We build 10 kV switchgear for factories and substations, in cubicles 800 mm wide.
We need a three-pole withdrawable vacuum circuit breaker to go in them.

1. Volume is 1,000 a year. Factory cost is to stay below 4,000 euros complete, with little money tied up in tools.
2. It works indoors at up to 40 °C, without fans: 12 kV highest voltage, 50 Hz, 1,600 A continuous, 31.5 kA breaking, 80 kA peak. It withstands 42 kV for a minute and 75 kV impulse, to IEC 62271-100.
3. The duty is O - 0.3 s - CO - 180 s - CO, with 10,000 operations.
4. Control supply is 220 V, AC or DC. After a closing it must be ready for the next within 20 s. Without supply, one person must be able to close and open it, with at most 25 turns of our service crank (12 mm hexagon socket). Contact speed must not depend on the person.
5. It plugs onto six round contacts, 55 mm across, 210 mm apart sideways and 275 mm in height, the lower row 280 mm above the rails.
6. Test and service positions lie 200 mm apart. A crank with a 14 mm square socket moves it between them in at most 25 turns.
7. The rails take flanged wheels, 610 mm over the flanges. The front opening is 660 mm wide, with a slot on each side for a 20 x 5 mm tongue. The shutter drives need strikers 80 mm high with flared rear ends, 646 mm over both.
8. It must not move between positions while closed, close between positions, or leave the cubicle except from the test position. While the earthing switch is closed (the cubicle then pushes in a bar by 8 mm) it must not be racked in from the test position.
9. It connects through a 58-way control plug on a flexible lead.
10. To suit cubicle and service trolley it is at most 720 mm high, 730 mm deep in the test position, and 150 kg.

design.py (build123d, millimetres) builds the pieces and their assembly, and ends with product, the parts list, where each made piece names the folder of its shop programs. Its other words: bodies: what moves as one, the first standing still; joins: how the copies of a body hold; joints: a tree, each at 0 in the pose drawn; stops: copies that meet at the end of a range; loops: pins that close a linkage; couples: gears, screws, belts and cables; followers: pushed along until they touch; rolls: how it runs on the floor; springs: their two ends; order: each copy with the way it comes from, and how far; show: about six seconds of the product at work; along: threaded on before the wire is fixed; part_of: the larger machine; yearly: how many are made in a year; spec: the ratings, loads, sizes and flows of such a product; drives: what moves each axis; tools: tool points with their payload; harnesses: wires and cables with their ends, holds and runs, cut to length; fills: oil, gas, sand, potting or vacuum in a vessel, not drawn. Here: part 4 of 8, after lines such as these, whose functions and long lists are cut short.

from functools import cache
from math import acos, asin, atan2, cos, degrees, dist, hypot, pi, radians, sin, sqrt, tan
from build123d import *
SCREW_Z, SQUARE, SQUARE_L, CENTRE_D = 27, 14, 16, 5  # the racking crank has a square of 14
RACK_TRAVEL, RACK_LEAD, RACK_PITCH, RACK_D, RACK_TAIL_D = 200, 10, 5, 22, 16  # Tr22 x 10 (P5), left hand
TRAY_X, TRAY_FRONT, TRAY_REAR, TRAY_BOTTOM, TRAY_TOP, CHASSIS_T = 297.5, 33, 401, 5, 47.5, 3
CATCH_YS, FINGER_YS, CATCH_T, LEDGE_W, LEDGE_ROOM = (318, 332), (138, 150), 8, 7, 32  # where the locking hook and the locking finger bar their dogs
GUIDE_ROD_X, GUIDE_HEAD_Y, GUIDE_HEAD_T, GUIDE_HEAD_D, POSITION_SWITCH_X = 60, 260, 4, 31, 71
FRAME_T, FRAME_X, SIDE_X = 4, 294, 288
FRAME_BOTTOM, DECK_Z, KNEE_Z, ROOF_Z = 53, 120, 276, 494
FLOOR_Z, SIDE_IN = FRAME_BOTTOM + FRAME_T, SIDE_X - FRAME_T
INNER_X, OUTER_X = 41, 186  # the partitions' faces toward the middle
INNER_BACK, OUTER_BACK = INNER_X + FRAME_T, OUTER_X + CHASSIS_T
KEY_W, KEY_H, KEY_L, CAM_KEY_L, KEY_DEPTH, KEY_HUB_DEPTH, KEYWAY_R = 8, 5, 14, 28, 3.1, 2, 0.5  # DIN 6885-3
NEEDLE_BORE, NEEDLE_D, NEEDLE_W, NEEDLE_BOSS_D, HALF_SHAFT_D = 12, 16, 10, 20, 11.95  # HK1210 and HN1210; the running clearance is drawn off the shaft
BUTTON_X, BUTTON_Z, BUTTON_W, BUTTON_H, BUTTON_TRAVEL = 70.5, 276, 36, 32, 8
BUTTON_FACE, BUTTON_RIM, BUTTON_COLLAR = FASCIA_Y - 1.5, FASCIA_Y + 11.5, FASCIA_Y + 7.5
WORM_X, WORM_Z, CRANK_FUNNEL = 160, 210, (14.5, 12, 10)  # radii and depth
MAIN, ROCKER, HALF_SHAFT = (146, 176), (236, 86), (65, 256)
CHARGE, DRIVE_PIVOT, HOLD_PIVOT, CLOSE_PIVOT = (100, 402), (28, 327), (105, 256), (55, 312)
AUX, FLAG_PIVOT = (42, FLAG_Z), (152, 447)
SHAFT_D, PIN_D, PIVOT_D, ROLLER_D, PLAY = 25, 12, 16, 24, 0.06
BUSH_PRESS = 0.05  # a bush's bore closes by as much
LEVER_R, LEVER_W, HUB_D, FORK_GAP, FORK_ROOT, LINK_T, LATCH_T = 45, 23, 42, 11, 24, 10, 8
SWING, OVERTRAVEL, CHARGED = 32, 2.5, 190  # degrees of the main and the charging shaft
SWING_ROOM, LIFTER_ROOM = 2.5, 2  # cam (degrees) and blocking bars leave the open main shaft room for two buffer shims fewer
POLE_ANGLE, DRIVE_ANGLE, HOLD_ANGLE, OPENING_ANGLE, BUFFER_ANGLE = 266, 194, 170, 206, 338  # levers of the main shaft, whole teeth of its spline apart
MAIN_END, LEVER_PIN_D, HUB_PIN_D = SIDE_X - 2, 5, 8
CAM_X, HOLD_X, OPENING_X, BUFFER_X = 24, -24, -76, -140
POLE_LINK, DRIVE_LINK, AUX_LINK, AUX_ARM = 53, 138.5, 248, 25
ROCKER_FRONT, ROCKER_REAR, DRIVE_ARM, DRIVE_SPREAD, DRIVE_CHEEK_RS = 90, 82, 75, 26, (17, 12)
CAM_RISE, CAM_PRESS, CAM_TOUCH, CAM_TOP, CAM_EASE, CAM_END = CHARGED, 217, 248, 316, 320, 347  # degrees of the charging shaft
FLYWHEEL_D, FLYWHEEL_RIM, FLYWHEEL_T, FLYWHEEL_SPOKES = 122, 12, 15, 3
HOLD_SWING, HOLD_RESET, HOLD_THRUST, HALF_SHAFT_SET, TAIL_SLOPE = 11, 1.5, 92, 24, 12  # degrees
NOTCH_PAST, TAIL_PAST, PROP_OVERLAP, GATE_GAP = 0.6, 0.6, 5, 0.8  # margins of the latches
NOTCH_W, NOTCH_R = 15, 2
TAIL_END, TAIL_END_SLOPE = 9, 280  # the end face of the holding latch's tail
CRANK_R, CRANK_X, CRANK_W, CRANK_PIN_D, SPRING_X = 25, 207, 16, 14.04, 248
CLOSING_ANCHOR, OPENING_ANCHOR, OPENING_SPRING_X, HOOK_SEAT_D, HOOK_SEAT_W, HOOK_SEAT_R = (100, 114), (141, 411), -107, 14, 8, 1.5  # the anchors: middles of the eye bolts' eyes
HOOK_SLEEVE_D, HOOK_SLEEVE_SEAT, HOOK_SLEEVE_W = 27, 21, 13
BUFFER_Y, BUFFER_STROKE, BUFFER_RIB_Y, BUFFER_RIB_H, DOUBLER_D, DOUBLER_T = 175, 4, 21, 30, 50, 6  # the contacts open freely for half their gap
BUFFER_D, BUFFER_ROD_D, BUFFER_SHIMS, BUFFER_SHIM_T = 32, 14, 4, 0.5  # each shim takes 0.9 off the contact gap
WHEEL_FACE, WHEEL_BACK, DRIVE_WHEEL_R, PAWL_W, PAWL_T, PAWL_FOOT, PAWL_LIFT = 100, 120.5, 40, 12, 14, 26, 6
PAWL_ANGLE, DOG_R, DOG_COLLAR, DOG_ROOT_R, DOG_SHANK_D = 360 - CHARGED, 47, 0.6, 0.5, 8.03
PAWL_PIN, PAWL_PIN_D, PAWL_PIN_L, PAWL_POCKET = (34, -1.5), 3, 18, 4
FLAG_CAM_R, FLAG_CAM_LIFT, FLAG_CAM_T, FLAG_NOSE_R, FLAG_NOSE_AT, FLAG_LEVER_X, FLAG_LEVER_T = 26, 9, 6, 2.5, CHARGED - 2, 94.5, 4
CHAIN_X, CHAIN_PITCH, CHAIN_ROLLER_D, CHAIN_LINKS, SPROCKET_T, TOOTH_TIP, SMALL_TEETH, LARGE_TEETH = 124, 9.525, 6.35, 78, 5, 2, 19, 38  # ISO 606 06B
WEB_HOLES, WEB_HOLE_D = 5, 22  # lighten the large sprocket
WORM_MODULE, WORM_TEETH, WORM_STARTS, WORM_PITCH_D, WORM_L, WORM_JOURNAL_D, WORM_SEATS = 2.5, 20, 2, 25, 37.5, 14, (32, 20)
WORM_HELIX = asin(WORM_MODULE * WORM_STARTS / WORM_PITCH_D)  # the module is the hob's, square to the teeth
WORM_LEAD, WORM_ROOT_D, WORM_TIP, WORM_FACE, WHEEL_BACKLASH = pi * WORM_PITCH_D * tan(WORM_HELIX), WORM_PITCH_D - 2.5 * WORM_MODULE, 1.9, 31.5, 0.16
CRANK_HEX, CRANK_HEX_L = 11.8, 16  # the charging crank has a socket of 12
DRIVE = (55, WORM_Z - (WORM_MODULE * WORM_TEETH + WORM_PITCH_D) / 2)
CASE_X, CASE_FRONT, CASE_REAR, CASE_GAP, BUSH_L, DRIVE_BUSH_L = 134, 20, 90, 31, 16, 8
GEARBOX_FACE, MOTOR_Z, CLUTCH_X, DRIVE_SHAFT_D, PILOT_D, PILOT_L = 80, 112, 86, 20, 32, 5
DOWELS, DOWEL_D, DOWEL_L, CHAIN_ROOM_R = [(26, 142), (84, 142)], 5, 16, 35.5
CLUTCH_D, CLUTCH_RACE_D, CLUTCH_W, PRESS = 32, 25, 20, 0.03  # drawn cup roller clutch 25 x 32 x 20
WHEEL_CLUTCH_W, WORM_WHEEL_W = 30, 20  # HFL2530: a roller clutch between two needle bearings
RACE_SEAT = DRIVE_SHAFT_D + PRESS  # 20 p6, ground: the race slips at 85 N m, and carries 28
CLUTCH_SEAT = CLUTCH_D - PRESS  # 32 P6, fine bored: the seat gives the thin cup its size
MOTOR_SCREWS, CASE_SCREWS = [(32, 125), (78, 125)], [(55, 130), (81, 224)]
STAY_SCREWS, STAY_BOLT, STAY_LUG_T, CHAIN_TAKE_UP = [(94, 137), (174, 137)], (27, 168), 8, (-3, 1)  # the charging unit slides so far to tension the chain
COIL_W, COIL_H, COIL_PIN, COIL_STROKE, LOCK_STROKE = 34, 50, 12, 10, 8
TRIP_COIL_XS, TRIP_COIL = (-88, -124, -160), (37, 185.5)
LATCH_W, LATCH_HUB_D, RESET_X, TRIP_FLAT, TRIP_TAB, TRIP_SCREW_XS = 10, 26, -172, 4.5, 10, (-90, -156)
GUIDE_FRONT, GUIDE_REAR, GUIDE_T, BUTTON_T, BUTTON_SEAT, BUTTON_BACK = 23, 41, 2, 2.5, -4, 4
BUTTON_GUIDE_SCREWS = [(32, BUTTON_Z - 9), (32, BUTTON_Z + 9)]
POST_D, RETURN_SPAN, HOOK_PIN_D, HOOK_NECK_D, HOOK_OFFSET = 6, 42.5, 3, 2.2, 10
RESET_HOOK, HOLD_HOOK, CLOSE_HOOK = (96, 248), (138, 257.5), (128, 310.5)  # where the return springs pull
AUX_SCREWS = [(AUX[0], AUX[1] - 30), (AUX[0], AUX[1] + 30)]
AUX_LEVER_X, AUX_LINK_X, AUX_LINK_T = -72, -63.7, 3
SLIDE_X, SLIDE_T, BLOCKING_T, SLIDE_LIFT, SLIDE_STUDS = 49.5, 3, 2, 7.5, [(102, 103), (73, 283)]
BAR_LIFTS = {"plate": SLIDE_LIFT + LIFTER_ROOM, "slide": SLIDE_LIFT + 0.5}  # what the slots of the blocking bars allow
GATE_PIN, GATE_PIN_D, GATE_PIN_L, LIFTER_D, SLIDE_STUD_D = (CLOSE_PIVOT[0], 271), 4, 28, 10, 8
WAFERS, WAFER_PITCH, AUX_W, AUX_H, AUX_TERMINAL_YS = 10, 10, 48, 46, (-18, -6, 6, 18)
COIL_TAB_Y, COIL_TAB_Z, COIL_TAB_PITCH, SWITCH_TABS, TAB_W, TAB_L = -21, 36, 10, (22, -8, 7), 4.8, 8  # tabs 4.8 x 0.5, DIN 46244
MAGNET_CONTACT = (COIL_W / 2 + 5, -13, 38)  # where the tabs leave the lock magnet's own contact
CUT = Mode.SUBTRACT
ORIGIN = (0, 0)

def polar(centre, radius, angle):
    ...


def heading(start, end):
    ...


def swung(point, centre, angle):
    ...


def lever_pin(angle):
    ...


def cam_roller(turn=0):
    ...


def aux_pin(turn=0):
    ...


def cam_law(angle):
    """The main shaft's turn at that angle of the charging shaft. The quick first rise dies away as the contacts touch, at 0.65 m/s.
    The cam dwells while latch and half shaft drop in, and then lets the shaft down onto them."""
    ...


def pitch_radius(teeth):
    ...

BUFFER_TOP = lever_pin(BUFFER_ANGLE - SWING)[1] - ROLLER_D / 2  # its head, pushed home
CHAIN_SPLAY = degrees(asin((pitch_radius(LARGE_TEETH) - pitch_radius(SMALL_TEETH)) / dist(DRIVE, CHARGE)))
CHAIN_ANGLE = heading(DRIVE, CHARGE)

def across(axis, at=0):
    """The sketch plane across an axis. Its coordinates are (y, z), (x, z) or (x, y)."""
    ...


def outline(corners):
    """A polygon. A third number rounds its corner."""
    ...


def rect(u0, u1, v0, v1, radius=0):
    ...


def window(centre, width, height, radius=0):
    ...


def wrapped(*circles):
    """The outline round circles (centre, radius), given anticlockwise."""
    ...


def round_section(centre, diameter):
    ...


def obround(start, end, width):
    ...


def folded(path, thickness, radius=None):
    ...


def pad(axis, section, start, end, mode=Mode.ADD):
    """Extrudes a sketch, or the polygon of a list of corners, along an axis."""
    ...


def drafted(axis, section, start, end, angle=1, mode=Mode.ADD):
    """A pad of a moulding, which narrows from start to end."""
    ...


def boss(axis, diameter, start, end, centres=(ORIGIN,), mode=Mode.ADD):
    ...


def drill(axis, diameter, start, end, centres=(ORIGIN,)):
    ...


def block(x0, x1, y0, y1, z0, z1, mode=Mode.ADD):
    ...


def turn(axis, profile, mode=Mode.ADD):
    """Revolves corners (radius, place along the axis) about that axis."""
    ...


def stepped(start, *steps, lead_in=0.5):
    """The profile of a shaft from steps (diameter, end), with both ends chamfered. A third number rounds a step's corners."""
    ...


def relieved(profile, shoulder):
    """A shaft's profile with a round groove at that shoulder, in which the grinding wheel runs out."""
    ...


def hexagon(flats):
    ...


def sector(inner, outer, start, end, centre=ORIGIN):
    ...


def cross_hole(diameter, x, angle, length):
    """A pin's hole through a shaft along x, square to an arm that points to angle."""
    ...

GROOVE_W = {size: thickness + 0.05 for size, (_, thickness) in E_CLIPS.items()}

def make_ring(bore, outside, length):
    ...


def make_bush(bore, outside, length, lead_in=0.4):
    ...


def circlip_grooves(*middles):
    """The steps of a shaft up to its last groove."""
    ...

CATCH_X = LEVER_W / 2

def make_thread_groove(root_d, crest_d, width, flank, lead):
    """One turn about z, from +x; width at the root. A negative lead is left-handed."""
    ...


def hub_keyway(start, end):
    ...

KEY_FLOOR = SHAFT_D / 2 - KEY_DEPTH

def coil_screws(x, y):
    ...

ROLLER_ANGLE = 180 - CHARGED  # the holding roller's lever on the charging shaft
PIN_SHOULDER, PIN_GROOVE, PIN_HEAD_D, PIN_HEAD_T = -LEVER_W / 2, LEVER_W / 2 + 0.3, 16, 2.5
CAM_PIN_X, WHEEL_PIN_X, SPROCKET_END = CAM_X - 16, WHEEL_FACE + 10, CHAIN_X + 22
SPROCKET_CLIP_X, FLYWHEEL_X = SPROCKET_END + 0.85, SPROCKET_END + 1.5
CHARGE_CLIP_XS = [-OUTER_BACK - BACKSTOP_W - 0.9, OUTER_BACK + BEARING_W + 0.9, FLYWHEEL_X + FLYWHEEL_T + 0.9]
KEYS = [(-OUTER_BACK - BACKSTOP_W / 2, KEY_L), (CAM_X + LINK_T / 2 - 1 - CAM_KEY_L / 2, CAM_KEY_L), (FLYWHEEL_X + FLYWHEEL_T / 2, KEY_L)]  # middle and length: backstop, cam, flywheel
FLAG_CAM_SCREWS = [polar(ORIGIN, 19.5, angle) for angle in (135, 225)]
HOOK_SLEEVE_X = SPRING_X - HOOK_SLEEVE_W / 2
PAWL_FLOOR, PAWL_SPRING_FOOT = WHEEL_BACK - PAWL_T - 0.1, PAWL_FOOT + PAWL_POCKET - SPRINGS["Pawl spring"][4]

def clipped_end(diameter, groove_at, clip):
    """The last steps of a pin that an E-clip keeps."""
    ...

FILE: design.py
@cache
def make_link_pin():
    """z = 0 is the middle of the fork."""
    with BuildPart() as pin:
        turn("z", relieved(stepped(PIN_SHOULDER - PIN_HEAD_T, (PIN_HEAD_D, PIN_SHOULDER), *clipped_end(PIN_D, PIN_GROOVE, 9)), PIN_SHOULDER))
    return pin.part


@cache
def make_pivot_pin(half):
    """With a clip at half to each side of its middle."""
    groove = GROOVE_W[12]
    with BuildPart() as pin:
        turn("x", stepped(-half - groove - 2, (PIVOT_D - PLAY, -half - groove), (12, -half), *clipped_end(PIVOT_D, half, 12)))
    return pin.part


def make_opening_pin():
    """Carries the opening spring on the left of its lever and the auxiliary link on the right."""
    fork = OPENING_X - LEVER_W / 2
    head = (18, OPENING_SPRING_X - HOOK_SEAT_W / 2), (HOOK_SEAT_D, OPENING_SPRING_X + HOOK_SEAT_W / 2, HOOK_SEAT_R), (18, fork)
    with BuildPart() as pin:
        turn("x", relieved(stepped(OPENING_SPRING_X - HOOK_SEAT_W, *head, *clipped_end(PIN_D, AUX_LINK_X + AUX_LINK_T + 0.3, 9)), fork))
    return pin.part


def make_roller():
    """Runs on a full complement of needles."""
    return make_bush(NEEDLE_D, ROLLER_D, LINK_T)


@cache
def make_link(length):
    with BuildPart() as link:
        pad("x", obround(ORIGIN, (length, 0), 22), -LINK_T / 2, LINK_T / 2)
        drill("x", PIN_D, -LINK_T, LINK_T, [ORIGIN, (length, 0)])
    return link.part


@cache
def make_rocker_cheek():
    ends, t = [(-ROCKER_FRONT, 0), (ROCKER_REAR, 0)], (LEVER_W - FORK_GAP) / 2
    with BuildPart() as cheek:
        pad("x", wrapped((ends[0], 12), (ORIGIN, 19), (ends[1], 12), (ORIGIN, 19)), 0, t)
        drill("x", 22, 0, t)
        drill("x", PIN_D, 0, t, ends)
    return cheek.part


@cache
def make_lever_hub(start, end):
    """Two cheeks are welded against its collar."""
    with BuildPart() as hub:
        turn("x", stepped(start, (21.9, -FORK_GAP / 2), (26, FORK_GAP / 2), (21.9, end)))
        drill("x", PIVOT_D, start, end)
    return hub.part


def make_locking_finger():
    """On the middle rocker's front arm. While the breaker is closed in the service position, its sole bars the stop collar's dog."""
    (front, rear), sole, arm = FINGER_YS, SCREW_Z + 1, TRAY_TOP + 2.5
    with BuildPart() as finger:
        pad("x", [(front, sole, 1), (rear, sole, 1), (rear, arm, 4), (170, arm, 10), (196, 68, 6), (196, 90, 4), (160, 90, 4), (160, 68, 6), (front, 66, 10)], CATCH_X, CATCH_X + CATCH_T)
    return finger.part


def make_locking_hook(milled=True):
    """On the middle rocker's rear arm. While the breaker is closed in the test position, its ledge bars the stop collar's dog."""
    (front, rear), ledge = CATCH_YS, SCREW_Z - 1
    with BuildPart() as hook:
        pad("x", [(268, 96, 4), (268, 76, 4), (304, 66, 6), (front - 3, 56, 6), (front, ledge - 7.5, 1), (rear, ledge - 5, 1), (rear, 68, 10), (304, 88, 4), (300, 96, 4)],
            CATCH_X, CATCH_X + LEDGE_W + CATCH_T)
        if milled:
            pad("x", rect(front - 20, rear + 10, ledge, ledge + LEDGE_ROOM), CATCH_X, CATCH_X + LEDGE_W, CUT)
    return hook.part


@cache
def make_drive_cheek():
    pins, t = [(DRIVE_ARM, 0), polar(ORIGIN, DRIVE_ARM, DRIVE_SPREAD)], (LEVER_W - FORK_GAP) / 2
    with BuildPart() as cheek:
        pad("x", wrapped((ORIGIN, DRIVE_CHEEK_RS[0]), *[(pin, DRIVE_CHEEK_RS[1]) for pin in pins]), 0, t)
        drill("x", 22, 0, t)
        drill("x", PIN_D, 0, t, pins)
    return cheek.part


def key_seat(x, length):
    return obround((x - length / 2, 0), (x + length / 2, 0), KEY_W)


def make_charging_shaft():
    end = CRANK_X + CRANK_W
    with BuildPart() as shaft:
        turn("x", stepped(-end, *circlip_grooves(*CHARGE_CLIP_XS, SPROCKET_CLIP_X), (SHAFT_D, end), lead_in=1))
        for key in KEYS:
            pad("z", key_seat(*key), KEY_FLOOR, SHAFT_D, CUT)
        cross_hole(LEVER_PIN_D, CAM_PIN_X, 90, HUB_D)
        for x, angle in ((BUTTON_X, ROLLER_ANGLE), (WHEEL_PIN_X, PAWL_ANGLE), (end - CRANK_W / 2, 270), (CRANK_W / 2 - end, 270)):
            cross_hole(HUB_PIN_D, x, angle, HUB_D)
    return shaft.part


def cam_point(angle):
    """Where the roller touches the cam when that has turned by angle, in the cam's frame."""
    def roller(at):
        y, z = swung(cam_roller(cam_law(at)), CHARGE, -at)
        return y - CHARGE[0], z - CHARGE[1]
    return polar(roller(angle), ROLLER_D / 2 + 0.05, heading(roller(angle - 0.1), roller(angle + 0.1)) - 90)


def make_closing_cam(stock=0):
    """With stock: the casting."""
    flank = [cam_point(CAM_RISE + (CAM_TOP - CAM_RISE) * k / 40) for k in range(41)]
    base, cheek, hub_end = hypot(*flank[0]), CAM_X - LINK_T / 2, CAM_PIN_X - 9
    *ramp, tip = [cam_point(CAM_EASE + (CAM_END + degrees(stock / base) - CAM_EASE) * k / 10) for k in range(11)]
    root = polar(ORIGIN, base, heading(ORIGIN, tip) - 8)
    with BuildPart() as cam:
        with BuildSketch(across("x", cheek)) as curve:
            with BuildLine():
                Spline(*flank)
                ThreePointArc(flank[-1], cam_point((CAM_TOP + CAM_EASE) / 2), ramp[0])
                Spline(*ramp, tip)
                Line(tip, root)
                ThreePointArc(root, cam_point(CAM_RISE / 2), flank[0])
            make_face()
            fillet(curve.vertices().sort_by_distance((*root, 0))[0], 6)
            scale(by=1 + stock / base, about=(0, 0, 0))
        extrude(amount=LINK_T)
        turn("x", [(0, hub_end), (HUB_D / 2, hub_end, 1), (HUB_D / 2, cheek, 2), (HUB_D / 2 + 3, cheek), (HUB_D / 2 + 3, CAM_X), (0, CAM_X)])
        drill("x", SHAFT_D - 2 * stock, -CAM_X, 2 * CAM_X)
        if not stock:
            hub_keyway(-CAM_X, 2 * CAM_X)
            cross_hole(LEVER_PIN_D, CAM_PIN_X, 90, 2 * HUB_D)
    return cam.part


def make_flywheel():
    """Evens the cam's speed, so that its dwell lasts 5.5 ms even on fresh grease."""
    r = FLYWHEEL_D / 2
    with BuildSketch() as windows:
        Circle(r - FLYWHEEL_RIM)
        Circle(HUB_D / 2, mode=CUT)
        with PolarLocations(r / 2, FLYWHEEL_SPOKES, 90):
            Rectangle(r, FLYWHEEL_RIM, mode=CUT)
        fillet(windows.vertices(), 5)
    with BuildPart() as wheel:
        boss("x", FLYWHEEL_D, 0, FLYWHEEL_T)
        pad("x", windows.sketch, 0, FLYWHEEL_T, CUT)
        drill("x", SHAFT_D, 0, FLYWHEEL_T)
        hub_keyway(0, FLYWHEEL_T)
    return wheel.part


@cache
def make_spring_crank():
    with BuildPart() as crank:
        pad("x", wrapped((ORIGIN, HUB_D / 2), ((CRANK_R, 0), 14)), -CRANK_W / 2, CRANK_W / 2)
        drill("x", SHAFT_D, -CRANK_W, CRANK_W)
        drill("x", 14, -CRANK_W, CRANK_W, [(CRANK_R, 0)])
        cross_hole(HUB_PIN_D, 0, 0, 2 * HUB_D)
    return crank.part


@cache
def make_crank_pin():
    """z = 0 is the crank's outer face."""
    shoulder = HOOK_SLEEVE_X - CRANK_X - CRANK_W
    with BuildPart() as pin:
        turn("z", relieved(relieved(stepped(-CRANK_W, (CRANK_PIN_D, 0), (20, shoulder), *clipped_end(PIVOT_D, shoulder + HOOK_SLEEVE_W + 0.3, 12)), 0), shoulder))
    return pin.part


@cache
def make_hook_sleeve():
    """The closing spring's hook lies still in its groove, and the crank pin turns in its greased bore."""
    middle, rim, seat = HOOK_SLEEVE_W / 2, HOOK_SLEEVE_D / 2, HOOK_SLEEVE_SEAT / 2
    with BuildPart() as sleeve:
        add(make_bush(PIVOT_D, HOOK_SLEEVE_D, HOOK_SLEEVE_W))
        turn("z", rect(seat, rim + 5, middle - HOOK_SEAT_W / 2, middle + HOOK_SEAT_W / 2, 2.9), CUT)
    return sleeve.part


def make_drive_wheel():
    """The pawl slides in the slot toward +y."""
    with BuildPart() as wheel:
        turn("x", stepped(WHEEL_FACE, (2 * DRIVE_WHEEL_R, WHEEL_BACK)))
        pad("x", rect(PAWL_SPRING_FOOT, 2 * DRIVE_WHEEL_R, -PAWL_W / 2 - 0.05, PAWL_W / 2 + 0.05, 3.05), PAWL_FLOOR, WHEEL_BACK, CUT)
        drill("x", SHAFT_D, WHEEL_FACE, WHEEL_BACK)
        drill("x", 4, WHEEL_FACE, WHEEL_FACE + 10, FLAG_CAM_SCREWS)
        drill("x", PAWL_PIN_D, WHEEL_FACE, WHEEL_BACK, [PAWL_PIN])
        cross_hole(HUB_PIN_D, WHEEL_PIN_X, 0, 3 * DRIVE_WHEEL_R)
    return wheel.part


def make_pawl():
    """Square behind, where the dog pushes; a ramp in front. The pin that stops it passes through its closed slot."""
    half, face, tip = PAWL_W / 2, WHEEL_BACK - PAWL_T, DRIVE_WHEEL_R + PAWL_LIFT
    with BuildPart() as pawl:
        pad("x", [(PAWL_FOOT, -half), (tip - 0.4, -half), (tip - 0.4, 2 - half), (DRIVE_WHEEL_R - 0.6, half), (PAWL_FOOT, half)], face, WHEEL_BACK)
        drill("y", 6.5, PAWL_FOOT, PAWL_FOOT + PAWL_POCKET, [(face + PAWL_T / 2, 0)])
        pad("x", obround(*[(PAWL_PIN[0] + lift, PAWL_PIN[1]) for lift in (0.1, PAWL_LIFT)], PAWL_PIN_D + 0.2), face, WHEEL_BACK, CUT)
    return pawl.part


def make_flag_cam():
    """In the drive wheel's frame. Its steep nose lifts the flag, and stops the motor only when the springs are past their dead centre."""
    nose = polar(ORIGIN, FLAG_CAM_R + FLAG_CAM_LIFT - FLAG_NOSE_R, 90 - FLAG_NOSE_AT - PAWL_ANGLE)
    with BuildPart() as cam:
        pad("x", wrapped((ORIGIN, FLAG_CAM_R), (nose, FLAG_NOSE_R)), WHEEL_FACE - FLAG_CAM_T, WHEEL_FACE)
        drill("x", SHAFT_D + 0.3, 0, WHEEL_FACE)
        drill("x", 4.5, 0, WHEEL_FACE, FLAG_CAM_SCREWS)
    return cam.part


def sprocket_teeth(teeth):
    """A roller's seat lies toward +y."""
    r, seat, step = pitch_radius(teeth), CHAIN_ROLLER_D / 2 + 0.15, 360 / teeth
    with BuildSketch() as sketch:
        with BuildLine():
            for k in range(teeth):
                at = k * step
                here, beyond = polar(ORIGIN, r, at), polar(ORIGIN, r, at + step)
                ThreePointArc(*[polar(here, seat, at + side) for side in (240, 180, 120)])
                Polyline(polar(here, seat, at + 120), polar(ORIGIN, r + TOOTH_TIP, at + 0.45 * step), polar(ORIGIN, r + TOOTH_TIP, at + 0.55 * step), polar(beyond, seat, at + step + 240))
        make_face()
    return sketch.sketch


def tooth_profile(teeth):
    """The rim of a sprocket's blank, tapered so that the teeth enter the chain."""
    r, half = pitch_radius(teeth), SPROCKET_T / 2
    return [(r - 2, CHAIN_X - half), (r + TOOTH_TIP, CHAIN_X - half + 1), (r + TOOTH_TIP, CHAIN_X + half - 1), (r - 2, CHAIN_X + half)]


DOG_AT = swung((DOG_R, -PAWL_W / 2), ORIGIN, PAWL_ANGLE)


def make_large_sprocket(toothed=True):
    face, web, dog = CHAIN_X - SPROCKET_T / 2, 52.5, swung(DOG_AT, ORIGIN, -CHAIN_ANGLE)
    with BuildPart() as sprocket:
        turn("x", [(0, face), *tooth_profile(LARGE_TEETH), (web, face + SPROCKET_T), (web, face + 9), (HUB_D / 2, face + 9, 2), (HUB_D / 2, SPROCKET_END, 1), (0, SPROCKET_END)])
        if toothed:
            pad("x", sprocket_teeth(LARGE_TEETH), face, SPROCKET_END, Mode.INTERSECT)
        drill("x", 30, face, SPROCKET_END)
        drill("x", 8, face, SPROCKET_END, [dog])
        drill("x", WEB_HOLE_D, face, SPROCKET_END, [polar(ORIGIN, (web + HUB_D / 2) / 2, heading(ORIGIN, dog) + 360 * (k + 0.5) / WEB_HOLES) for k in range(WEB_HOLES)])
    return sprocket.part


def make_sprocket_bush():
    return make_bush(SHAFT_D + PLAY + BUSH_PRESS, 30 + BUSH_PRESS, SPROCKET_END - CHAIN_X + SPROCKET_T / 2 + 0.7)


def make_drive_dog():
    """x = 0 is the sprocket's face; the flat pushes the pawl."""
    with BuildPart() as dog:
        turn("x", relieved(stepped(-7.5, (10, 0), (DOG_SHANK_D, 9)), 0))
        pad("y", rect(-9, -DOG_COLLAR, 0, 7, DOG_ROOT_R), -7, 7, CUT)
    return dog.part


def make_small_sprocket(toothed=True):
    hub, half, end = 22, SPROCKET_T / 2, CASE_X - 0.3
    with BuildPart() as sprocket:
        turn("x", [(0, CLUTCH_X), (hub, CLUTCH_X, 1), (hub, CHAIN_X - half), *tooth_profile(SMALL_TEETH), (hub, CHAIN_X + half), (hub, end, 1), (0, end)])
        if toothed:
            pad("x", sprocket_teeth(SMALL_TEETH), CLUTCH_X, end, Mode.INTERSECT)
        drill("x", DRIVE_SHAFT_D, CLUTCH_X, CASE_X)
        drill("x", CLUTCH_SEAT, CLUTCH_X, CLUTCH_X + CLUTCH_W)
        cross_hole(6, CHAIN_X - 10, 0, 2 * HUB_D)
    return sprocket.part


def chain_rollers():
    """From the top of the large sprocket round the loop."""
    large, small = pitch_radius(LARGE_TEETH), pitch_radius(SMALL_TEETH)
    wrap = 90 + CHAIN_SPLAY
    on_large, on_small, half = wrap / 360 * LARGE_TEETH, (180 - wrap) / 360 * SMALL_TEETH, CHAIN_LINKS // 2

    def roller(k, side):
        if k <= on_large:
            return polar(CHARGE, large, CHAIN_ANGLE + side * k * 360 / LARGE_TEETH)
        if k >= half - on_small:
            return polar(DRIVE, small, CHAIN_ANGLE + side * (180 - (half - k) * 360 / SMALL_TEETH))
        start, end = polar(CHARGE, large, CHAIN_ANGLE + side * wrap), polar(DRIVE, small, CHAIN_ANGLE + side * wrap)
        return polar(start, dist(start, end) * (k - on_large) / (half - on_small - on_large), heading(start, end))
    return [roller(k, 1) for k in range(half)] + [roller(k, -1) for k in range(half, 0, -1)]


def make_chain():
    rollers, inside, outside = chain_rollers(), 5.72 / 2, 5.4
    ways = [heading(rollers[k - 1], rollers[(k + 1) % CHAIN_LINKS]) for k in range(CHAIN_LINKS)]
    with BuildSketch() as plates:
        Polygon(*[polar(at, 4.1, way - 90) for at, way in zip(rollers, ways)], align=None)
        Polygon(*[polar(at, 4.1, way + 90) for at, way in zip(rollers, ways)], align=None, mode=CUT)
    with BuildPart() as chain:
        for side in (-1, 1):
            pad("x", plates.sketch, CHAIN_X + side * inside, CHAIN_X + side * outside)
        boss("x", CHAIN_ROLLER_D, CHAIN_X - inside, CHAIN_X + inside, rollers)
    return chain.part


def make_drive_shaft():
    collar = WORM_X + CASE_GAP / 2 + DRIVE_BUSH_L - 0.1
    with BuildPart() as shaft:
        turn("x", relieved(stepped(CLUTCH_X + CLUTCH_W + 1, (DRIVE_SHAFT_D, WORM_X - WHEEL_CLUTCH_W / 2), (RACE_SEAT, collar), (27, OUTER_X - 0.5)), collar))
        cross_hole(6, CHAIN_X - 10, 0, HUB_D)
    return shaft.part


def make_worm(threaded=True):
    """Two starts, right hand. It lies along z, with the crank's hexagon at -z and a gap toward +x at z = 0."""
    nose, outside = -8 - DRIVE[0], WORM_PITCH_D + 2 * WORM_MODULE
    with BuildPart() as worm:
        boss("z", outside, -WORM_FACE / 2, WORM_FACE / 2)
        if threaded:
            for k in range(-4, 3):
                add(Pos(0, 0, (k / WORM_STARTS + 0.125) * WORM_LEAD) * Rot(Z=45) * make_thread_groove(WORM_ROOT_D, outside + 1, WORM_TIP, 20, WORM_LEAD), mode=CUT)
        turn("z", stepped(nose, (WORM_JOURNAL_D - PLAY, -WORM_L / 2), (18, WORM_L / 2), (WORM_JOURNAL_D - PLAY, CASE_REAR - DRIVE[0])))
        if threaded:
            pad("z", outline(hexagon(outside)) - outline(hexagon(CRANK_HEX)), nose, nose + CRANK_HEX_L, CUT)
        drill("z", 4, nose, nose + 5)
    return worm.part


def make_worm_wheel():
    m, teeth = WORM_MODULE, WORM_TEETH
    r = m * teeth / 2
    rolling, flank = r / cos(WORM_HELIX), atan2(tan(radians(20)), cos(WORM_HELIX))
    base, root = rolling * cos(flank), r - 1.25 * m
    thickness = pi * rolling / teeth - 2 * (rolling - r) * tan(flank) - WHEEL_BACKLASH
    twist = degrees(WORM_WHEEL_W * tan(WORM_HELIX) / rolling)

    def half_tooth(at):
        pressure = acos(min(base / at, 1))
        return degrees((thickness / 2 + 0.6 * (at == root)) / rolling + tan(flank) - flank - tan(pressure) + pressure)
    with BuildSketch(across("x", -WORM_WHEEL_W / 2)) as section:
        with BuildLine():
            for k in range(teeth):
                middle = k * 360 / teeth - twist / 2
                for side in (-1, 1):
                    Polyline(*[polar(ORIGIN, at, middle + side * half_tooth(at)) for at in (root, root + 1, base)])
                    ThreePointArc(*[polar(ORIGIN, at, middle + side * half_tooth(at)) for at in (base, r, r + m)])
                Line(*[polar(ORIGIN, r + m, middle + side * half_tooth(r + m)) for side in (-1, 1)])
                Line(polar(ORIGIN, root, middle + half_tooth(root)), polar(ORIGIN, root, middle + 360 / teeth - half_tooth(root)))
        make_face()
    with BuildPart() as wheel:
        add(Solid.extrude_linear_with_rotation(section.sketch.face(), (-WORM_WHEEL_W / 2, 0, 0), (WORM_WHEEL_W, 0, 0), twist))
        boss("x", HUB_D, -WHEEL_CLUTCH_W / 2, WHEEL_CLUTCH_W / 2)
        drill("x", CLUTCH_SEAT, -WHEEL_CLUTCH_W, WHEEL_CLUTCH_W)
    return wheel.part


MOTOR_SCREW_SEAT = GEARBOX_FACE + 68
WHEEL_POCKET, POCKET_FLOOR = window((WORM_X, DRIVE[1]), CASE_GAP, 60, 7.5), DRIVE[0] - 29.5
CAST_STOCK, CAST_FILLET, CORE_DRAFT = 2, 2, 1.5  # of the gravity die castings, whose outsides have one degree
CASE_FEET, CASE_BOTTOM, CASE_TOP, CASE_CROWN_D, CASE_EAR_W, CASE_ARCH_W = 115, 131.5, 233, 58, 22, 24
TROUGH_ZS, TROUGH_ARCH, WEB_BRIM = (117, 148), (26, 129), 2.5  # of the motor bracket


def arched(bottom, width, top, radius):
    """An arch in the middle of a casting's lower edge; an ear, if it points down."""
    near, far = DRIVE[0] - width / 2, DRIVE[0] + width / 2
    return [(near, bottom, radius), (near, top, radius), (far, top, radius), (far, bottom, radius)]


def make_pocket_core(end):
    with BuildPart() as core:
        drafted("y", WHEEL_POCKET, POCKET_FLOOR, end, -CORE_DRAFT)
        fillet(core.faces().sort_by(Axis.Y)[0].edges(), 3)
    return core.part


def make_worm_core(end):
    with BuildPart() as core:
        drafted("y", round_section((WORM_X, WORM_Z), WORM_SEATS[0] - 3 * CAST_STOCK), CASE_REAR - BUSH_L - CAST_STOCK, end, -CORE_DRAFT)
    return core.part


@cache
def make_worm_case_casting():
    """Parted through the worm's axis; one core makes the wheel's pocket, another the worm's bore."""
    front, rear, inner, outer = CASE_FRONT - CAST_STOCK, CASE_REAR + CAST_STOCK, CASE_X - CAST_STOCK, OUTER_X + CAST_STOCK
    top, ear = [(rear, CASE_TOP), (front, CASE_TOP)], CASE_SCREWS[0][1] - CASE_EAR_W / 2
    cores = [make_pocket_core(rear + 1), make_worm_core(front - 1)]
    with BuildPart() as casting:
        drafted("x", [*top, (front, CASE_FEET, 10), *arched(CASE_FEET, CASE_ARCH_W, CASE_BOTTOM, 8), (rear, CASE_FEET, 10)], WORM_X, inner)
        drafted("x", [*top, (front, CASE_BOTTOM), *arched(CASE_BOTTOM, CASE_EAR_W, ear, 6), (rear, CASE_BOTTOM)], WORM_X, outer)
        pad("y", obround((WORM_X, 0), (WORM_X, CASE_TOP + 1 - CASE_CROWN_D / 2), CASE_CROWN_D), front - 1, rear + 1, Mode.INTERSECT)
        drafted("x", [(rear, WORM_Z), (rear, CASE_TOP), (rear - CASE_EAR_W, CASE_TOP, 9), (rear - CASE_EAR_W, WORM_Z)], WORM_X, outer)
        add(cores, mode=CUT)
    return casting.part


def make_worm_case():
    worm, casting = [(WORM_X, WORM_Z)], make_worm_case_casting()
    with BuildPart() as case:
        add(casting)
        block(CASE_X, OUTER_X, CASE_FRONT, CASE_REAR, 0, ROOF_Z, Mode.INTERSECT)
        drill("x", 26, CASE_X, OUTER_X, [DRIVE])
        drill("x", 29, OUTER_X - 3, OUTER_X, [DRIVE])
        drill("y", WORM_SEATS[0], CASE_FRONT, CASE_REAR - BUSH_L, worm)
        drill("y", WORM_SEATS[1], CASE_FRONT, CASE_REAR, worm)
        drill("x", 6.6, CASE_X, OUTER_X, MOTOR_SCREWS)
        drill("x", 11, MOTOR_SCREW_SEAT, OUTER_X, MOTOR_SCREWS)
        drill("x", 8, OUTER_X - 19, OUTER_X, CASE_SCREWS)
        drill("y", 6, CASE_FRONT, CASE_FRONT + 14, STAY_SCREWS[1:])
        drill("x", DOWEL_D, CASE_X, CASE_X + DOWEL_L / 2 + 1, DOWELS)
    return case.part


@cache
def make_drive_bush():
    return make_bush(RACE_SEAT + PLAY + BUSH_PRESS, 26 + BUSH_PRESS, DRIVE_BUSH_L)


def make_worm_bush(seat):
    return make_bush(WORM_JOURNAL_D + BUSH_PRESS, seat + BUSH_PRESS, BUSH_L)


@cache
def make_motor_bracket_casting():
    """A trough on two feet passes under the small sprocket; a web at its end carries the motor."""
    (y, z), (bottom, top), web, front = DRIVE, TROUGH_ZS, GEARBOX_FACE + PILOT_L, CASE_FRONT - CAST_STOCK
    vee, face = z - CHAIN_ROOM_R * sqrt(2), GEARBOX_FACE - CAST_STOCK
    feet = [(front, bottom, 5), *arched(bottom, *TROUGH_ARCH, 5), (CASE_REAR, bottom, 5)]
    near, far, foot = front - WEB_BRIM, CASE_REAR + WEB_BRIM, bottom - WEB_BRIM
    with BuildPart() as casting:
        drafted("x", [(near, foot, 8), (far, foot, 8), (far, top + 6, 10), (y + 18, z + 24, 20), (y - 18, z + 24, 20), (near, top + 6, 10)], web, face)
        drafted("x", [*feet, (CASE_REAR, top, 3), (y + top - vee, top, 3), (y, vee, CHAIN_ROOM_R - 2), (y - top + vee, top, 3), (front, top, 3)], web, CASE_X + CAST_STOCK)
        fillet(casting.faces().filter_by(Axis.X).sort_by(Axis.X)[1].inner_wires().edges(), CAST_FILLET)
        drafted("x", round_section(DRIVE, PILOT_D - 2 * CAST_STOCK), face, web, 3, CUT)
    return casting.part


def make_motor_bracket():
    """Its bore takes the motor's pilot and two dowels set it on the worm case, so that the motor's shaft runs true in its clutch."""
    web, casting = GEARBOX_FACE + PILOT_L, make_motor_bracket_casting()
    with BuildPart() as bracket:
        add(casting)
        block(GEARBOX_FACE, CASE_X, CASE_FRONT, 2 * CASE_REAR, 0, ROOF_Z, Mode.INTERSECT)
        drill("x", PILOT_D, GEARBOX_FACE, web, [DRIVE])
        drill("x", 6.6, GEARBOX_FACE, CASE_X, MOTOR_SCREWS)
        drill("x", DOWEL_D, CASE_X - DOWEL_L / 2 - 1, CASE_X, DOWELS)
        drill("y", 6, CASE_FRONT, CASE_FRONT + 14, STAY_SCREWS[:1])
    return bracket.part


def make_motor_stay():
    """Ties the charging unit to the inner partition too, so that the chain pulls between two supports and bends neither."""
    (x, z), end = STAY_BOLT, OUTER_X - 3
    with BuildPart() as stay:
        pad("y", [(x - 12, 118, 20), (end, 124, 4), (end, 144, 4), (x + 12, 144, 2), (x + 12, z + 15, 6), (x - 12, z + 15, 6)], CASE_FRONT - FRAME_T, CASE_FRONT)
        pad("y", obround(*[(x, z - shift) for shift in CHAIN_TAKE_UP], 10), 0, CASE_FRONT, CUT)
        drill("y", 6.6, 0, CASE_FRONT, STAY_SCREWS)
    return stay.part


def make_gear_motor():
    y, z = DRIVE
    with BuildPart() as motor:
        pad("x", rect(y - 33, y + 33, MOTOR_Z - 34, z + 27, 14), INNER_BACK + 3, GEARBOX_FACE)
        boss("x", 60, -46, INNER_BACK + 3, [(y, MOTOR_Z)])
        boss("x", 24, -52, -46, [(y, MOTOR_Z)])
        boss("x", PILOT_D - 0.02, GEARBOX_FACE, GEARBOX_FACE + PILOT_L, [DRIVE])
        drill("x", DRIVE_SHAFT_D + 0.1, GEARBOX_FACE - 24, CLUTCH_X, [DRIVE])
        drill("x", 6, GEARBOX_FACE - 15, GEARBOX_FACE, MOTOR_SCREWS)
    return motor.part


def make_motor_shaft():
    with BuildPart() as shaft:
        turn("x", stepped(GEARBOX_FACE - 24, (RACE_SEAT, CLUTCH_X + CLUTCH_W)))
    return shaft.part


LATCH_TOUCH = polar(lever_pin(HOLD_ANGLE), ROLLER_D / 2, HOLD_THRUST)
LATCH_TAIL = polar(polar(HALF_SHAFT, HALF_SHAFT_D / 2, TAIL_SLOPE - 90), -TAIL_PAST, TAIL_SLOPE)
LATCH_HEEL, LATCH_TOE = polar(LATCH_TOUCH, 2, HOLD_THRUST - 90), polar(LATCH_TOUCH, 9, HOLD_THRUST + 90)
TAIL_CORNERS = [polar(LATCH_TAIL, 12, TAIL_SLOPE), LATCH_TAIL, polar(LATCH_TAIL, TAIL_END, TAIL_END_SLOPE)]
HOLDING_FACES = [(LATCH_TOE, LATCH_HEEL), TAIL_CORNERS[:2], TAIL_CORNERS[1:]]  # ground from the eye
PROP_R = CHARGE[1] - ROLLER_D / 2 - 0.03 - CLOSE_PIVOT[1]

def latch_hub(latch, pivot):
    """The eye, with radii at the roots of the arms."""
    boss("x", LATCH_HUB_D, -LATCH_T / 2, LATCH_T / 2, [pivot])
    fillet(latch.edges().filter_by(Axis.X).filter_by(lambda edge: edge.distance_to((0, *pivot)) < LATCH_HUB_D), 4)
    drill("x", PIN_D, -LATCH_T, LATCH_T, [pivot])


def make_holding_latch():
    """The roller's thrust passes 6 beside the pivot, and presses the tail's flat up against the round of the half shaft.
    The tail's end is square to its radius, so that it leaves the notch without throwing the half shaft open."""
    y, z = HOLD_PIVOT
    clear = LEVER_R + ROLLER_D / 2 + 0.3
    flank = [swung(polar(MAIN, clear, angle), HOLD_PIVOT, HOLD_SWING) for angle in (148, 133)]
    with BuildPart() as latch:
        with BuildSketch(across("x", -LATCH_T / 2)):
            with BuildLine():
                ThreePointArc(LATCH_HEEL, *flank)
                Polyline(flank[1], (y + 13, z - LATCH_W / 2), (HOLD_HOOK[0] + 5, z - LATCH_W / 2), (HOLD_HOOK[0] + 5, z + LATCH_W / 2), (y - 10, z + LATCH_W / 2),
                         *TAIL_CORNERS, (y - 16, z - 20), *HOLDING_FACES[0])
            make_face()
        extrude(amount=LATCH_T)
        latch_hub(latch, HOLD_PIVOT)
        drill("x", HOOK_PIN_D, -LATCH_T, LATCH_T, [HOLD_HOOK])
    return latch.part


def make_closing_latch(stock=0):
    """A prop under the holding roller, a leg for button, lock magnet and gate pin, a tail for the coil. The prop's face is an arc about the pivot,
    so it leaves without lifting the roller: 1.5 N m frees it, and the coil gives 2.7 at 85 % of its voltage. With stock: before that face is cut."""
    y, z = CLOSE_PIVOT
    half, tail, top = LATCH_W / 2, CLOSE_HOOK[0] + 4.5, z + PROP_R + 1
    with BuildPart() as latch:
        pad("x", [(y - half, BUTTON_Z - 10), (y + half, BUTTON_Z - 10), (y + half, z - half), (tail, z - half), (tail, z + half), (y + 7, z + half),
                  (y + PROP_OVERLAP, top), (y - half, top), (y - 9, z), (y - half, z - half)], -LATCH_T / 2, LATCH_T / 2)
        boss("x", 2 * (PROP_R + stock), -LATCH_T, LATCH_T, [CLOSE_PIVOT], Mode.INTERSECT)
        latch_hub(latch, CLOSE_PIVOT)
        drill("x", HOOK_PIN_D, -LATCH_T, LATCH_T, [CLOSE_HOOK])
        drill("x", GATE_PIN_D, -LATCH_T, LATCH_T, [GATE_PIN])
    return latch.part


def gated_bar(thickness, foot, gate_drop, window_top, lift):
    """An upright bar on two studs, behind the gate pin: the closing latch can turn only while that faces the gate."""
    (y, z), middle = GATE_PIN, SLIDE_STUDS[0][0]
    edge, front, rear, head_rear, top = y + GATE_PIN_D / 2 + GATE_GAP, middle - 12.5, middle + 14, SLIDE_STUDS[1][0] + 9, SLIDE_STUDS[1][1] + 9
    pad("x", [*foot(front, rear), (rear, 198, 10), (head_rear, 232, 6), (head_rear, top, 4), (edge, top, 2), (edge, 254, 2), (66, 246, 6), (66, 226, 6), (front, 204, 6)], 0, thickness)
    pad("x", window((edge, z + 0.5 - gate_drop), 18, GATE_PIN_D + 3, 2), 0, thickness, CUT)
    pad("x", rect(middle - 6.5, middle + 7.5, 148, window_top, 3), 0, thickness, CUT)
    for u, v in SLIDE_STUDS:
        pad("x", obround((u, v - 0.1), (u, v + 0.1 - lift), SLIDE_STUD_D + 0.2), 0, thickness, CUT)


LIFTER_TOP = lever_pin(DRIVE_ANGLE - SWING)[1] + LIFTER_D / 2


def make_blocking_slide():
    """Between the test and the service position its foot rides on the switch striker, and its gate stands too high."""
    toe, heel = GUIDE_HEAD_Y + GUIDE_HEAD_T - RACK_TRAVEL + 0.5, GUIDE_HEAD_Y - 0.5
    crest = SCREW_Z + sqrt(GUIDE_HEAD_D**2 / 4 - (GUIDE_ROD_X - SLIDE_X - SLIDE_T)**2)
    sole, instep, ramp = crest - SLIDE_LIFT, FRAME_BOTTOM - SLIDE_LIFT - 1, 12

    def foot(front, rear):
        return [(front, 62, 6), (toe, 52, 3), (toe, crest + 0.5), (toe + ramp, sole, 6), (heel - ramp, sole, 6), (heel, crest + 0.5), (heel, 52, 3),
                (212, 52, 3), (204, instep, 3), (165, instep, 10), (rear, 70, 10)]

    with BuildPart() as slide:
        gated_bar(SLIDE_T, foot, 0, LIFTER_TOP + LIFTER_ROOM, BAR_LIFTS["slide"])
    return slide.part


def make_blocking_plate():
    """With the breaker closed its gate lies too low; the main shaft lifts it into line as it opens."""
    bottom = SLIDE_STUDS[0][1] - SLIDE_LIFT - 10
    with BuildPart() as plate:
        gated_bar(BLOCKING_T, lambda front, rear: [(front, bottom, 6), (rear, bottom, 6)], SLIDE_LIFT, LIFTER_TOP - SLIDE_LIFT, BAR_LIFTS["plate"])
        pad("x", rect(0, HALF_SHAFT[0] + PIN_D / 2 + 1, 200, GATE_PIN[1] + GATE_PIN_D - SLIDE_LIFT, 3), 0, BLOCKING_T, CUT)  # clears the half shaft
    return plate.part


BLOCKING_X, SLIDE_CLIP_X = SLIDE_X - BLOCKING_T - 0.1, SLIDE_X + SLIDE_T + 0.5


@cache
def make_slide_stud():
    """Welded into the partition at z = 0."""
    with BuildPart() as stud:
        turn("z", stepped(-FRAME_T, (SLIDE_STUD_D - PLAY, 0), (14, BLOCKING_X - INNER_BACK - 0.1), *clipped_end(SLIDE_STUD_D, SLIDE_CLIP_X - INNER_BACK, 6)))
    return stud.part


def make_lifter_pin():
    """The drive link's lower pin, with a tail that lifts the blocking plate. z = 0 is the middle of the fork."""
    steps = (LIFTER_D, PIN_SHOULDER - PIN_HEAD_T, 1), (PIN_HEAD_D, PIN_SHOULDER), *clipped_end(PIN_D, PIN_GROOVE, 9)
    with BuildPart() as pin:
        turn("z", relieved(stepped(CAM_X - SLIDE_CLIP_X - 1, *steps), PIN_SHOULDER))
    return pin.part


TRIP_PLATE_XS = (RESET_X - 5, 7 - BUTTON_X)
HALF_SHAFT_CLIPS = (-OUTER_BACK - 0.3, INNER_BACK + 0.3)


def make_half_shaft():
    """Runs in two needle bearings: 0.85 N m turns it under the latch's 360 N, and the weakest coil gives 1.4."""
    left, right = HALF_SHAFT_CLIPS
    with BuildPart() as shaft:
        turn("x", stepped(left - GROOVE_W[9] - 2, (HALF_SHAFT_D, left - GROOVE_W[9]), (9, left), *clipped_end(HALF_SHAFT_D + PLAY, right, 9)))
        notch = outline(rect(HOLD_X - NOTCH_W / 2, HOLD_X + NOTCH_W / 2, -NOTCH_PAST, PIN_D, NOTCH_R))
        extrude(Rot(X=HALF_SHAFT_SET) * notch, PIN_D, both=True, mode=CUT)
        block(TRIP_PLATE_XS[0] - 1, TRIP_PLATE_XS[1] + 1, -PIN_D, PIN_D, -PIN_D, -TRIP_FLAT, CUT)
        drill("z", 4, -PIN_D, PIN_D, [(x, 0) for x in TRIP_SCREW_XS])
    return shaft.part


def make_trip_plate():
    """A finger over each coil, a tab for the button and a tail for the return spring; light, so that the half shaft resets in time."""
    (left, right), t, tail = TRIP_PLATE_XS, 3, RESET_HOOK[0] - HALF_SHAFT[0]
    under, tab, relief = -TRIP_FLAT - t, right - 14, 2 * t - TRIP_TAB
    tip = TRIP_COIL[0] - HALF_SHAFT[0] - 5
    fingers = [(x + u, y, 3) for x in sorted(TRIP_COIL_XS) for u, y in ((-5, -8), (-5, tip), (5, tip), (5, -8))]
    with BuildPart() as plate:
        pad("z", [(left, -8, 3), *fingers[:-1], (fingers[-1][0], relief), (right, relief), (right, 8, 3), (left + 10, 8, 3), (left + 10, tail + 3.3, 2), (left, tail + 3.3, 2)], under, -TRIP_FLAT)
        pad("x", folded([(0, under), (-TRIP_TAB, under), (-TRIP_TAB, 30)], t), tab, right)
        drill("z", 4.5, under, 0, [(x, 0) for x in TRIP_SCREW_XS])
        drill("z", 3, under, 0, [(RESET_X, tail - 4.8)])
    return plate.part


@cache
def make_solenoid(contact=False):
    """Stands on z = 0."""
    half = COIL_W / 2
    with BuildPart() as coil:
        block(-half, half, -half, half, 0, COIL_H)
        block(2 - half, half - 2, -half, half, 8, COIL_H - 4, CUT)
        boss("z", COIL_W - 5, 8, COIL_H - 4)
        block(-COIL_TAB_PITCH, COIL_TAB_PITCH, COIL_TAB_Y - 3, -8, COIL_TAB_Z, COIL_H - 4)
        for side in (-1, 1):
            pad("z", window((side * COIL_TAB_PITCH / 2, COIL_TAB_Y), TAB_W, 0.5), COIL_TAB_Z - TAB_L, COIL_TAB_Z)
        if contact:
            x, y, z = MAGNET_CONTACT
            block(half, half + 10, y, -y, z - COIL_TAB_PITCH, z + COIL_TAB_PITCH)
            for side in (-1, 1):
                pad("y", window((x, z + side * COIL_TAB_PITCH / 2), TAB_W, 0.5), y - TAB_L, y)
        drill("z", 6.1, 8, COIL_H)
        drill("z", 4, 0, 7, coil_screws(0, 0))
    return coil.part


@cache
def make_solenoid_plunger():
    with BuildPart() as plunger:
        turn("z", [(0, 8 + LOCK_STROKE), (3, 8 + LOCK_STROKE), (3, COIL_H + COIL_PIN, 1), (0, COIL_H + COIL_PIN)])
    return plunger.part


@cache
def make_button(drilled=True):
    inside = BUTTON_FACE + BUTTON_T
    with BuildPart() as button:
        drafted("y", window(ORIGIN, BUTTON_W, BUTTON_H, 1.5), BUTTON_RIM, BUTTON_FACE)
        fillet(button.edges().group_by(Axis.Y)[0], 0.8)
        drafted("y", window(ORIGIN, BUTTON_W - 2 * BUTTON_T, BUTTON_H - 2 * BUTTON_T, 1), BUTTON_RIM, inside, mode=CUT)
        turn("y", [(2, inside), (4.2, inside), (4, BUTTON_BACK), (2.2, BUTTON_BACK)])
        fillet(button.edges().filter_by_position(Axis.Y, inside - 0.1, inside + 0.1), 0.6)
        if drilled:
            drill("y", 5, BUTTON_SEAT - 1, BUTTON_BACK)
        for angle in range(0, 360, 90):  # the spring stands on these ribs
            drafted("y", [swung(corner[:2], ORIGIN, angle) for corner in rect(3.5, 7.5, -0.75, 0.75)], inside, BUTTON_BACK, 0.6)
    return button.part


ROD_TIPS = (HALF_SHAFT[0] - TRIP_TAB - 1, CLOSE_PIVOT[0] - LATCH_W / 2 - 0.5)  # they stand clear, so that the latches rest on their stops


def make_push_rod(tip):
    """Its collar stops on the guide; the spigot in the button is knurled."""
    groove = GUIDE_REAR + GROOVE_W[6]
    with BuildPart() as rod:
        turn("y", [*stepped(BUTTON_SEAT, (5.1, BUTTON_BACK), (11, GUIDE_FRONT - BUTTON_TRAVEL), (7.9, GUIDE_REAR), (6, groove), (7.9, tip))[:-3], (3.95, tip, 3.5), (0, tip)])
    return rod.part


@cache
def make_button_guide():
    """About the push rod; its back lies on the partition."""
    back, tip = INNER_BACK - BUTTON_X, 10
    with BuildPart() as guide:
        pad("z", folded([(tip, GUIDE_FRONT), (back, GUIDE_FRONT), (back, GUIDE_REAR), (tip, GUIDE_REAR)], GUIDE_T), -15, 15)
        pad("y", [(back, -15), (tip, -15, 4), (tip, 15, 4), (back, 15)], GUIDE_FRONT, GUIDE_REAR, Mode.INTERSECT)
        drill("y", 8.2, GUIDE_FRONT, GUIDE_REAR)
        drill("x", 4.5, back, back + GUIDE_T, [(y, z - BUTTON_Z) for y, z in BUTTON_GUIDE_SCREWS])
    return guide.part


BUFFER_FOOT = FLOOR_Z + BUFFER_SHIMS * BUFFER_SHIM_T


def make_buffer_shim():
    return make_ring(9, BUFFER_D, BUFFER_SHIM_T)


def make_buffer():
    with BuildPart() as buffer:
        turn("z", stepped(BUFFER_FOOT, (BUFFER_D, BUFFER_TOP - 5), lead_in=1))
        drill("z", BUFFER_ROD_D + 0.1, BUFFER_FOOT + 23, BUFFER_TOP)
        drill("z", 8, BUFFER_FOOT, BUFFER_FOOT + 15)
    return buffer.part


def make_buffer_rod():
    top = BUFFER_TOP + BUFFER_STROKE
    with BuildPart() as rod:
        turn("z", stepped(top - 40, (BUFFER_ROD_D, top - 5), (22, top)))
    return rod.part


WAFER_XS = [15.5 - OUTER_X + k * WAFER_PITCH for k in range(WAFERS)]


def make_aux_switch():
    """Each wafer has a make contact in front and a break contact behind, with their terminals on top."""
    with BuildPart() as switch:
        pad("x", window(ORIGIN, AUX_W - 4, AUX_H - 4, 2), -OUTER_X, AUX_LEVER_X - 3)
        pad("x", window(ORIGIN, 36, 74, 4), -OUTER_X, 10 - OUTER_X)
        for x in WAFER_XS:
            pad("x", window(ORIGIN, AUX_W, AUX_H, 2), x - WAFER_PITCH / 2 + 0.5, x + WAFER_PITCH / 2 - 0.5)
        drill("z", 3, AUX_H / 2 - 8, AUX_H / 2, [(x, y) for x in WAFER_XS for y in AUX_TERMINAL_YS])
        drill("x", 8.1, -OUTER_X + 20, 0)
        drill("x", 5, -OUTER_X, -OUTER_X + 10, [(0, z - AUX[1]) for _, z in AUX_SCREWS])
    return switch.part


def d_section(diameter):
    """A round with a flat toward -y."""
    with BuildSketch() as sketch:
        Circle(diameter / 2)
        with Locations((1 - diameter / 2, 0)):
            Rectangle(diameter, diameter, align=(Align.MAX, Align.CENTER), mode=CUT)
    return sketch.sketch


AUX_ANGLE = heading(AUX, aux_pin())
AUX_SWING = heading(AUX, aux_pin(-SWING)) - AUX_ANGLE
FLAG_HUB_X, FLAG_HALF_W, DRUM_R = -36, 24, 37


def make_aux_shaft():
    with BuildPart() as shaft:
        boss("x", 8, -OUTER_X + 20, AUX_LEVER_X)
        pad("x", d_section(8), AUX_LEVER_X, -FLAG_HALF_W)
        drill("x", 3, -FLAG_HALF_W - 8, -FLAG_HALF_W)
    return shaft.part


def make_aux_lever():
    with BuildPart() as lever:
        pad("x", wrapped((ORIGIN, 10), ((AUX_ARM, 0), 7)), 0, LATCH_T)
        drill("x", 8, 0, LATCH_T)
        drill("x", 6, 0, LATCH_T, [(AUX_ARM, 0)])
        drill("y", 4, -10, 0, [(LATCH_T / 2, 0)])
    return lever.part


def make_aux_pin():
    with BuildPart() as pin:
        turn("x", stepped(AUX_LEVER_X, (6.03, AUX_LEVER_X + LATCH_T), *clipped_end(8, AUX_LINK_X + AUX_LINK_T + 0.3, 6), lead_in=0.3))
    return pin.part


def make_aux_link():
    with BuildPart() as link:
        pad("x", wrapped((ORIGIN, 10), ((AUX_LINK, 0), 7)), 0, AUX_LINK_T)
        drill("x", PIN_D + 0.15, 0, AUX_LINK_T)
        drill("x", 8.15, 0, AUX_LINK_T, [(AUX_LINK, 0)])
    return link.part


def make_position_flag():
    """A part of a drum on the auxiliary switch's shaft: closed below, open above."""
    start, end, web = 158 - AUX_SWING - AUX_ANGLE, 204 - AUX_ANGLE, 2 - FLAG_HALF_W
    with BuildPart() as flag:
        drafted("x", sector(DRUM_R - 3.2, DRUM_R, start, end), -FLAG_HALF_W, FLAG_HALF_W + 6)
        pad("x", sector(5, DRUM_R - 1, start + 3, end - 3), -FLAG_HALF_W, web)
        turn("x", [(0, FLAG_HUB_X), (6.3, FLAG_HUB_X), (6.5, -FLAG_HALF_W), (6.5, web), (0, web)])
        drafted("x", d_section(8.3), FLAG_HUB_X, -FLAG_HALF_W, 0.7, CUT)
        drill("x", 3.4, -FLAG_HALF_W, web)
    return flag.part


FLAG_SCREWS, CHARGE_FLAG_R, FLAG_WEB_X = [(22, 418), (26, 404)], 148, FLAG_LEVER_X + FLAG_LEVER_T


def make_flag_lever():
    y, z = FLAG_PIVOT
    nose = (CHARGE[0], CHARGE[1] + FLAG_CAM_R + 5)
    with BuildPart() as lever:
        pad("x", [(y, z + 3), (14, z + 3, 6), (14, 418), (20, 397, 3), (33, 397, 3), (30, z - 7, 6), (y, z - 7)], 0, FLAG_LEVER_T)
        pad("x", obround(nose, (nose[0], z - 3), 10), 0, FLAG_LEVER_T)
        boss("x", 22, 0, FLAG_LEVER_T, [FLAG_PIVOT])
        drill("x", PIN_D + 0.15, 0, FLAG_LEVER_T, [FLAG_PIVOT])
        drill("x", 4, 0, FLAG_LEVER_T, FLAG_SCREWS)
    return lever.part
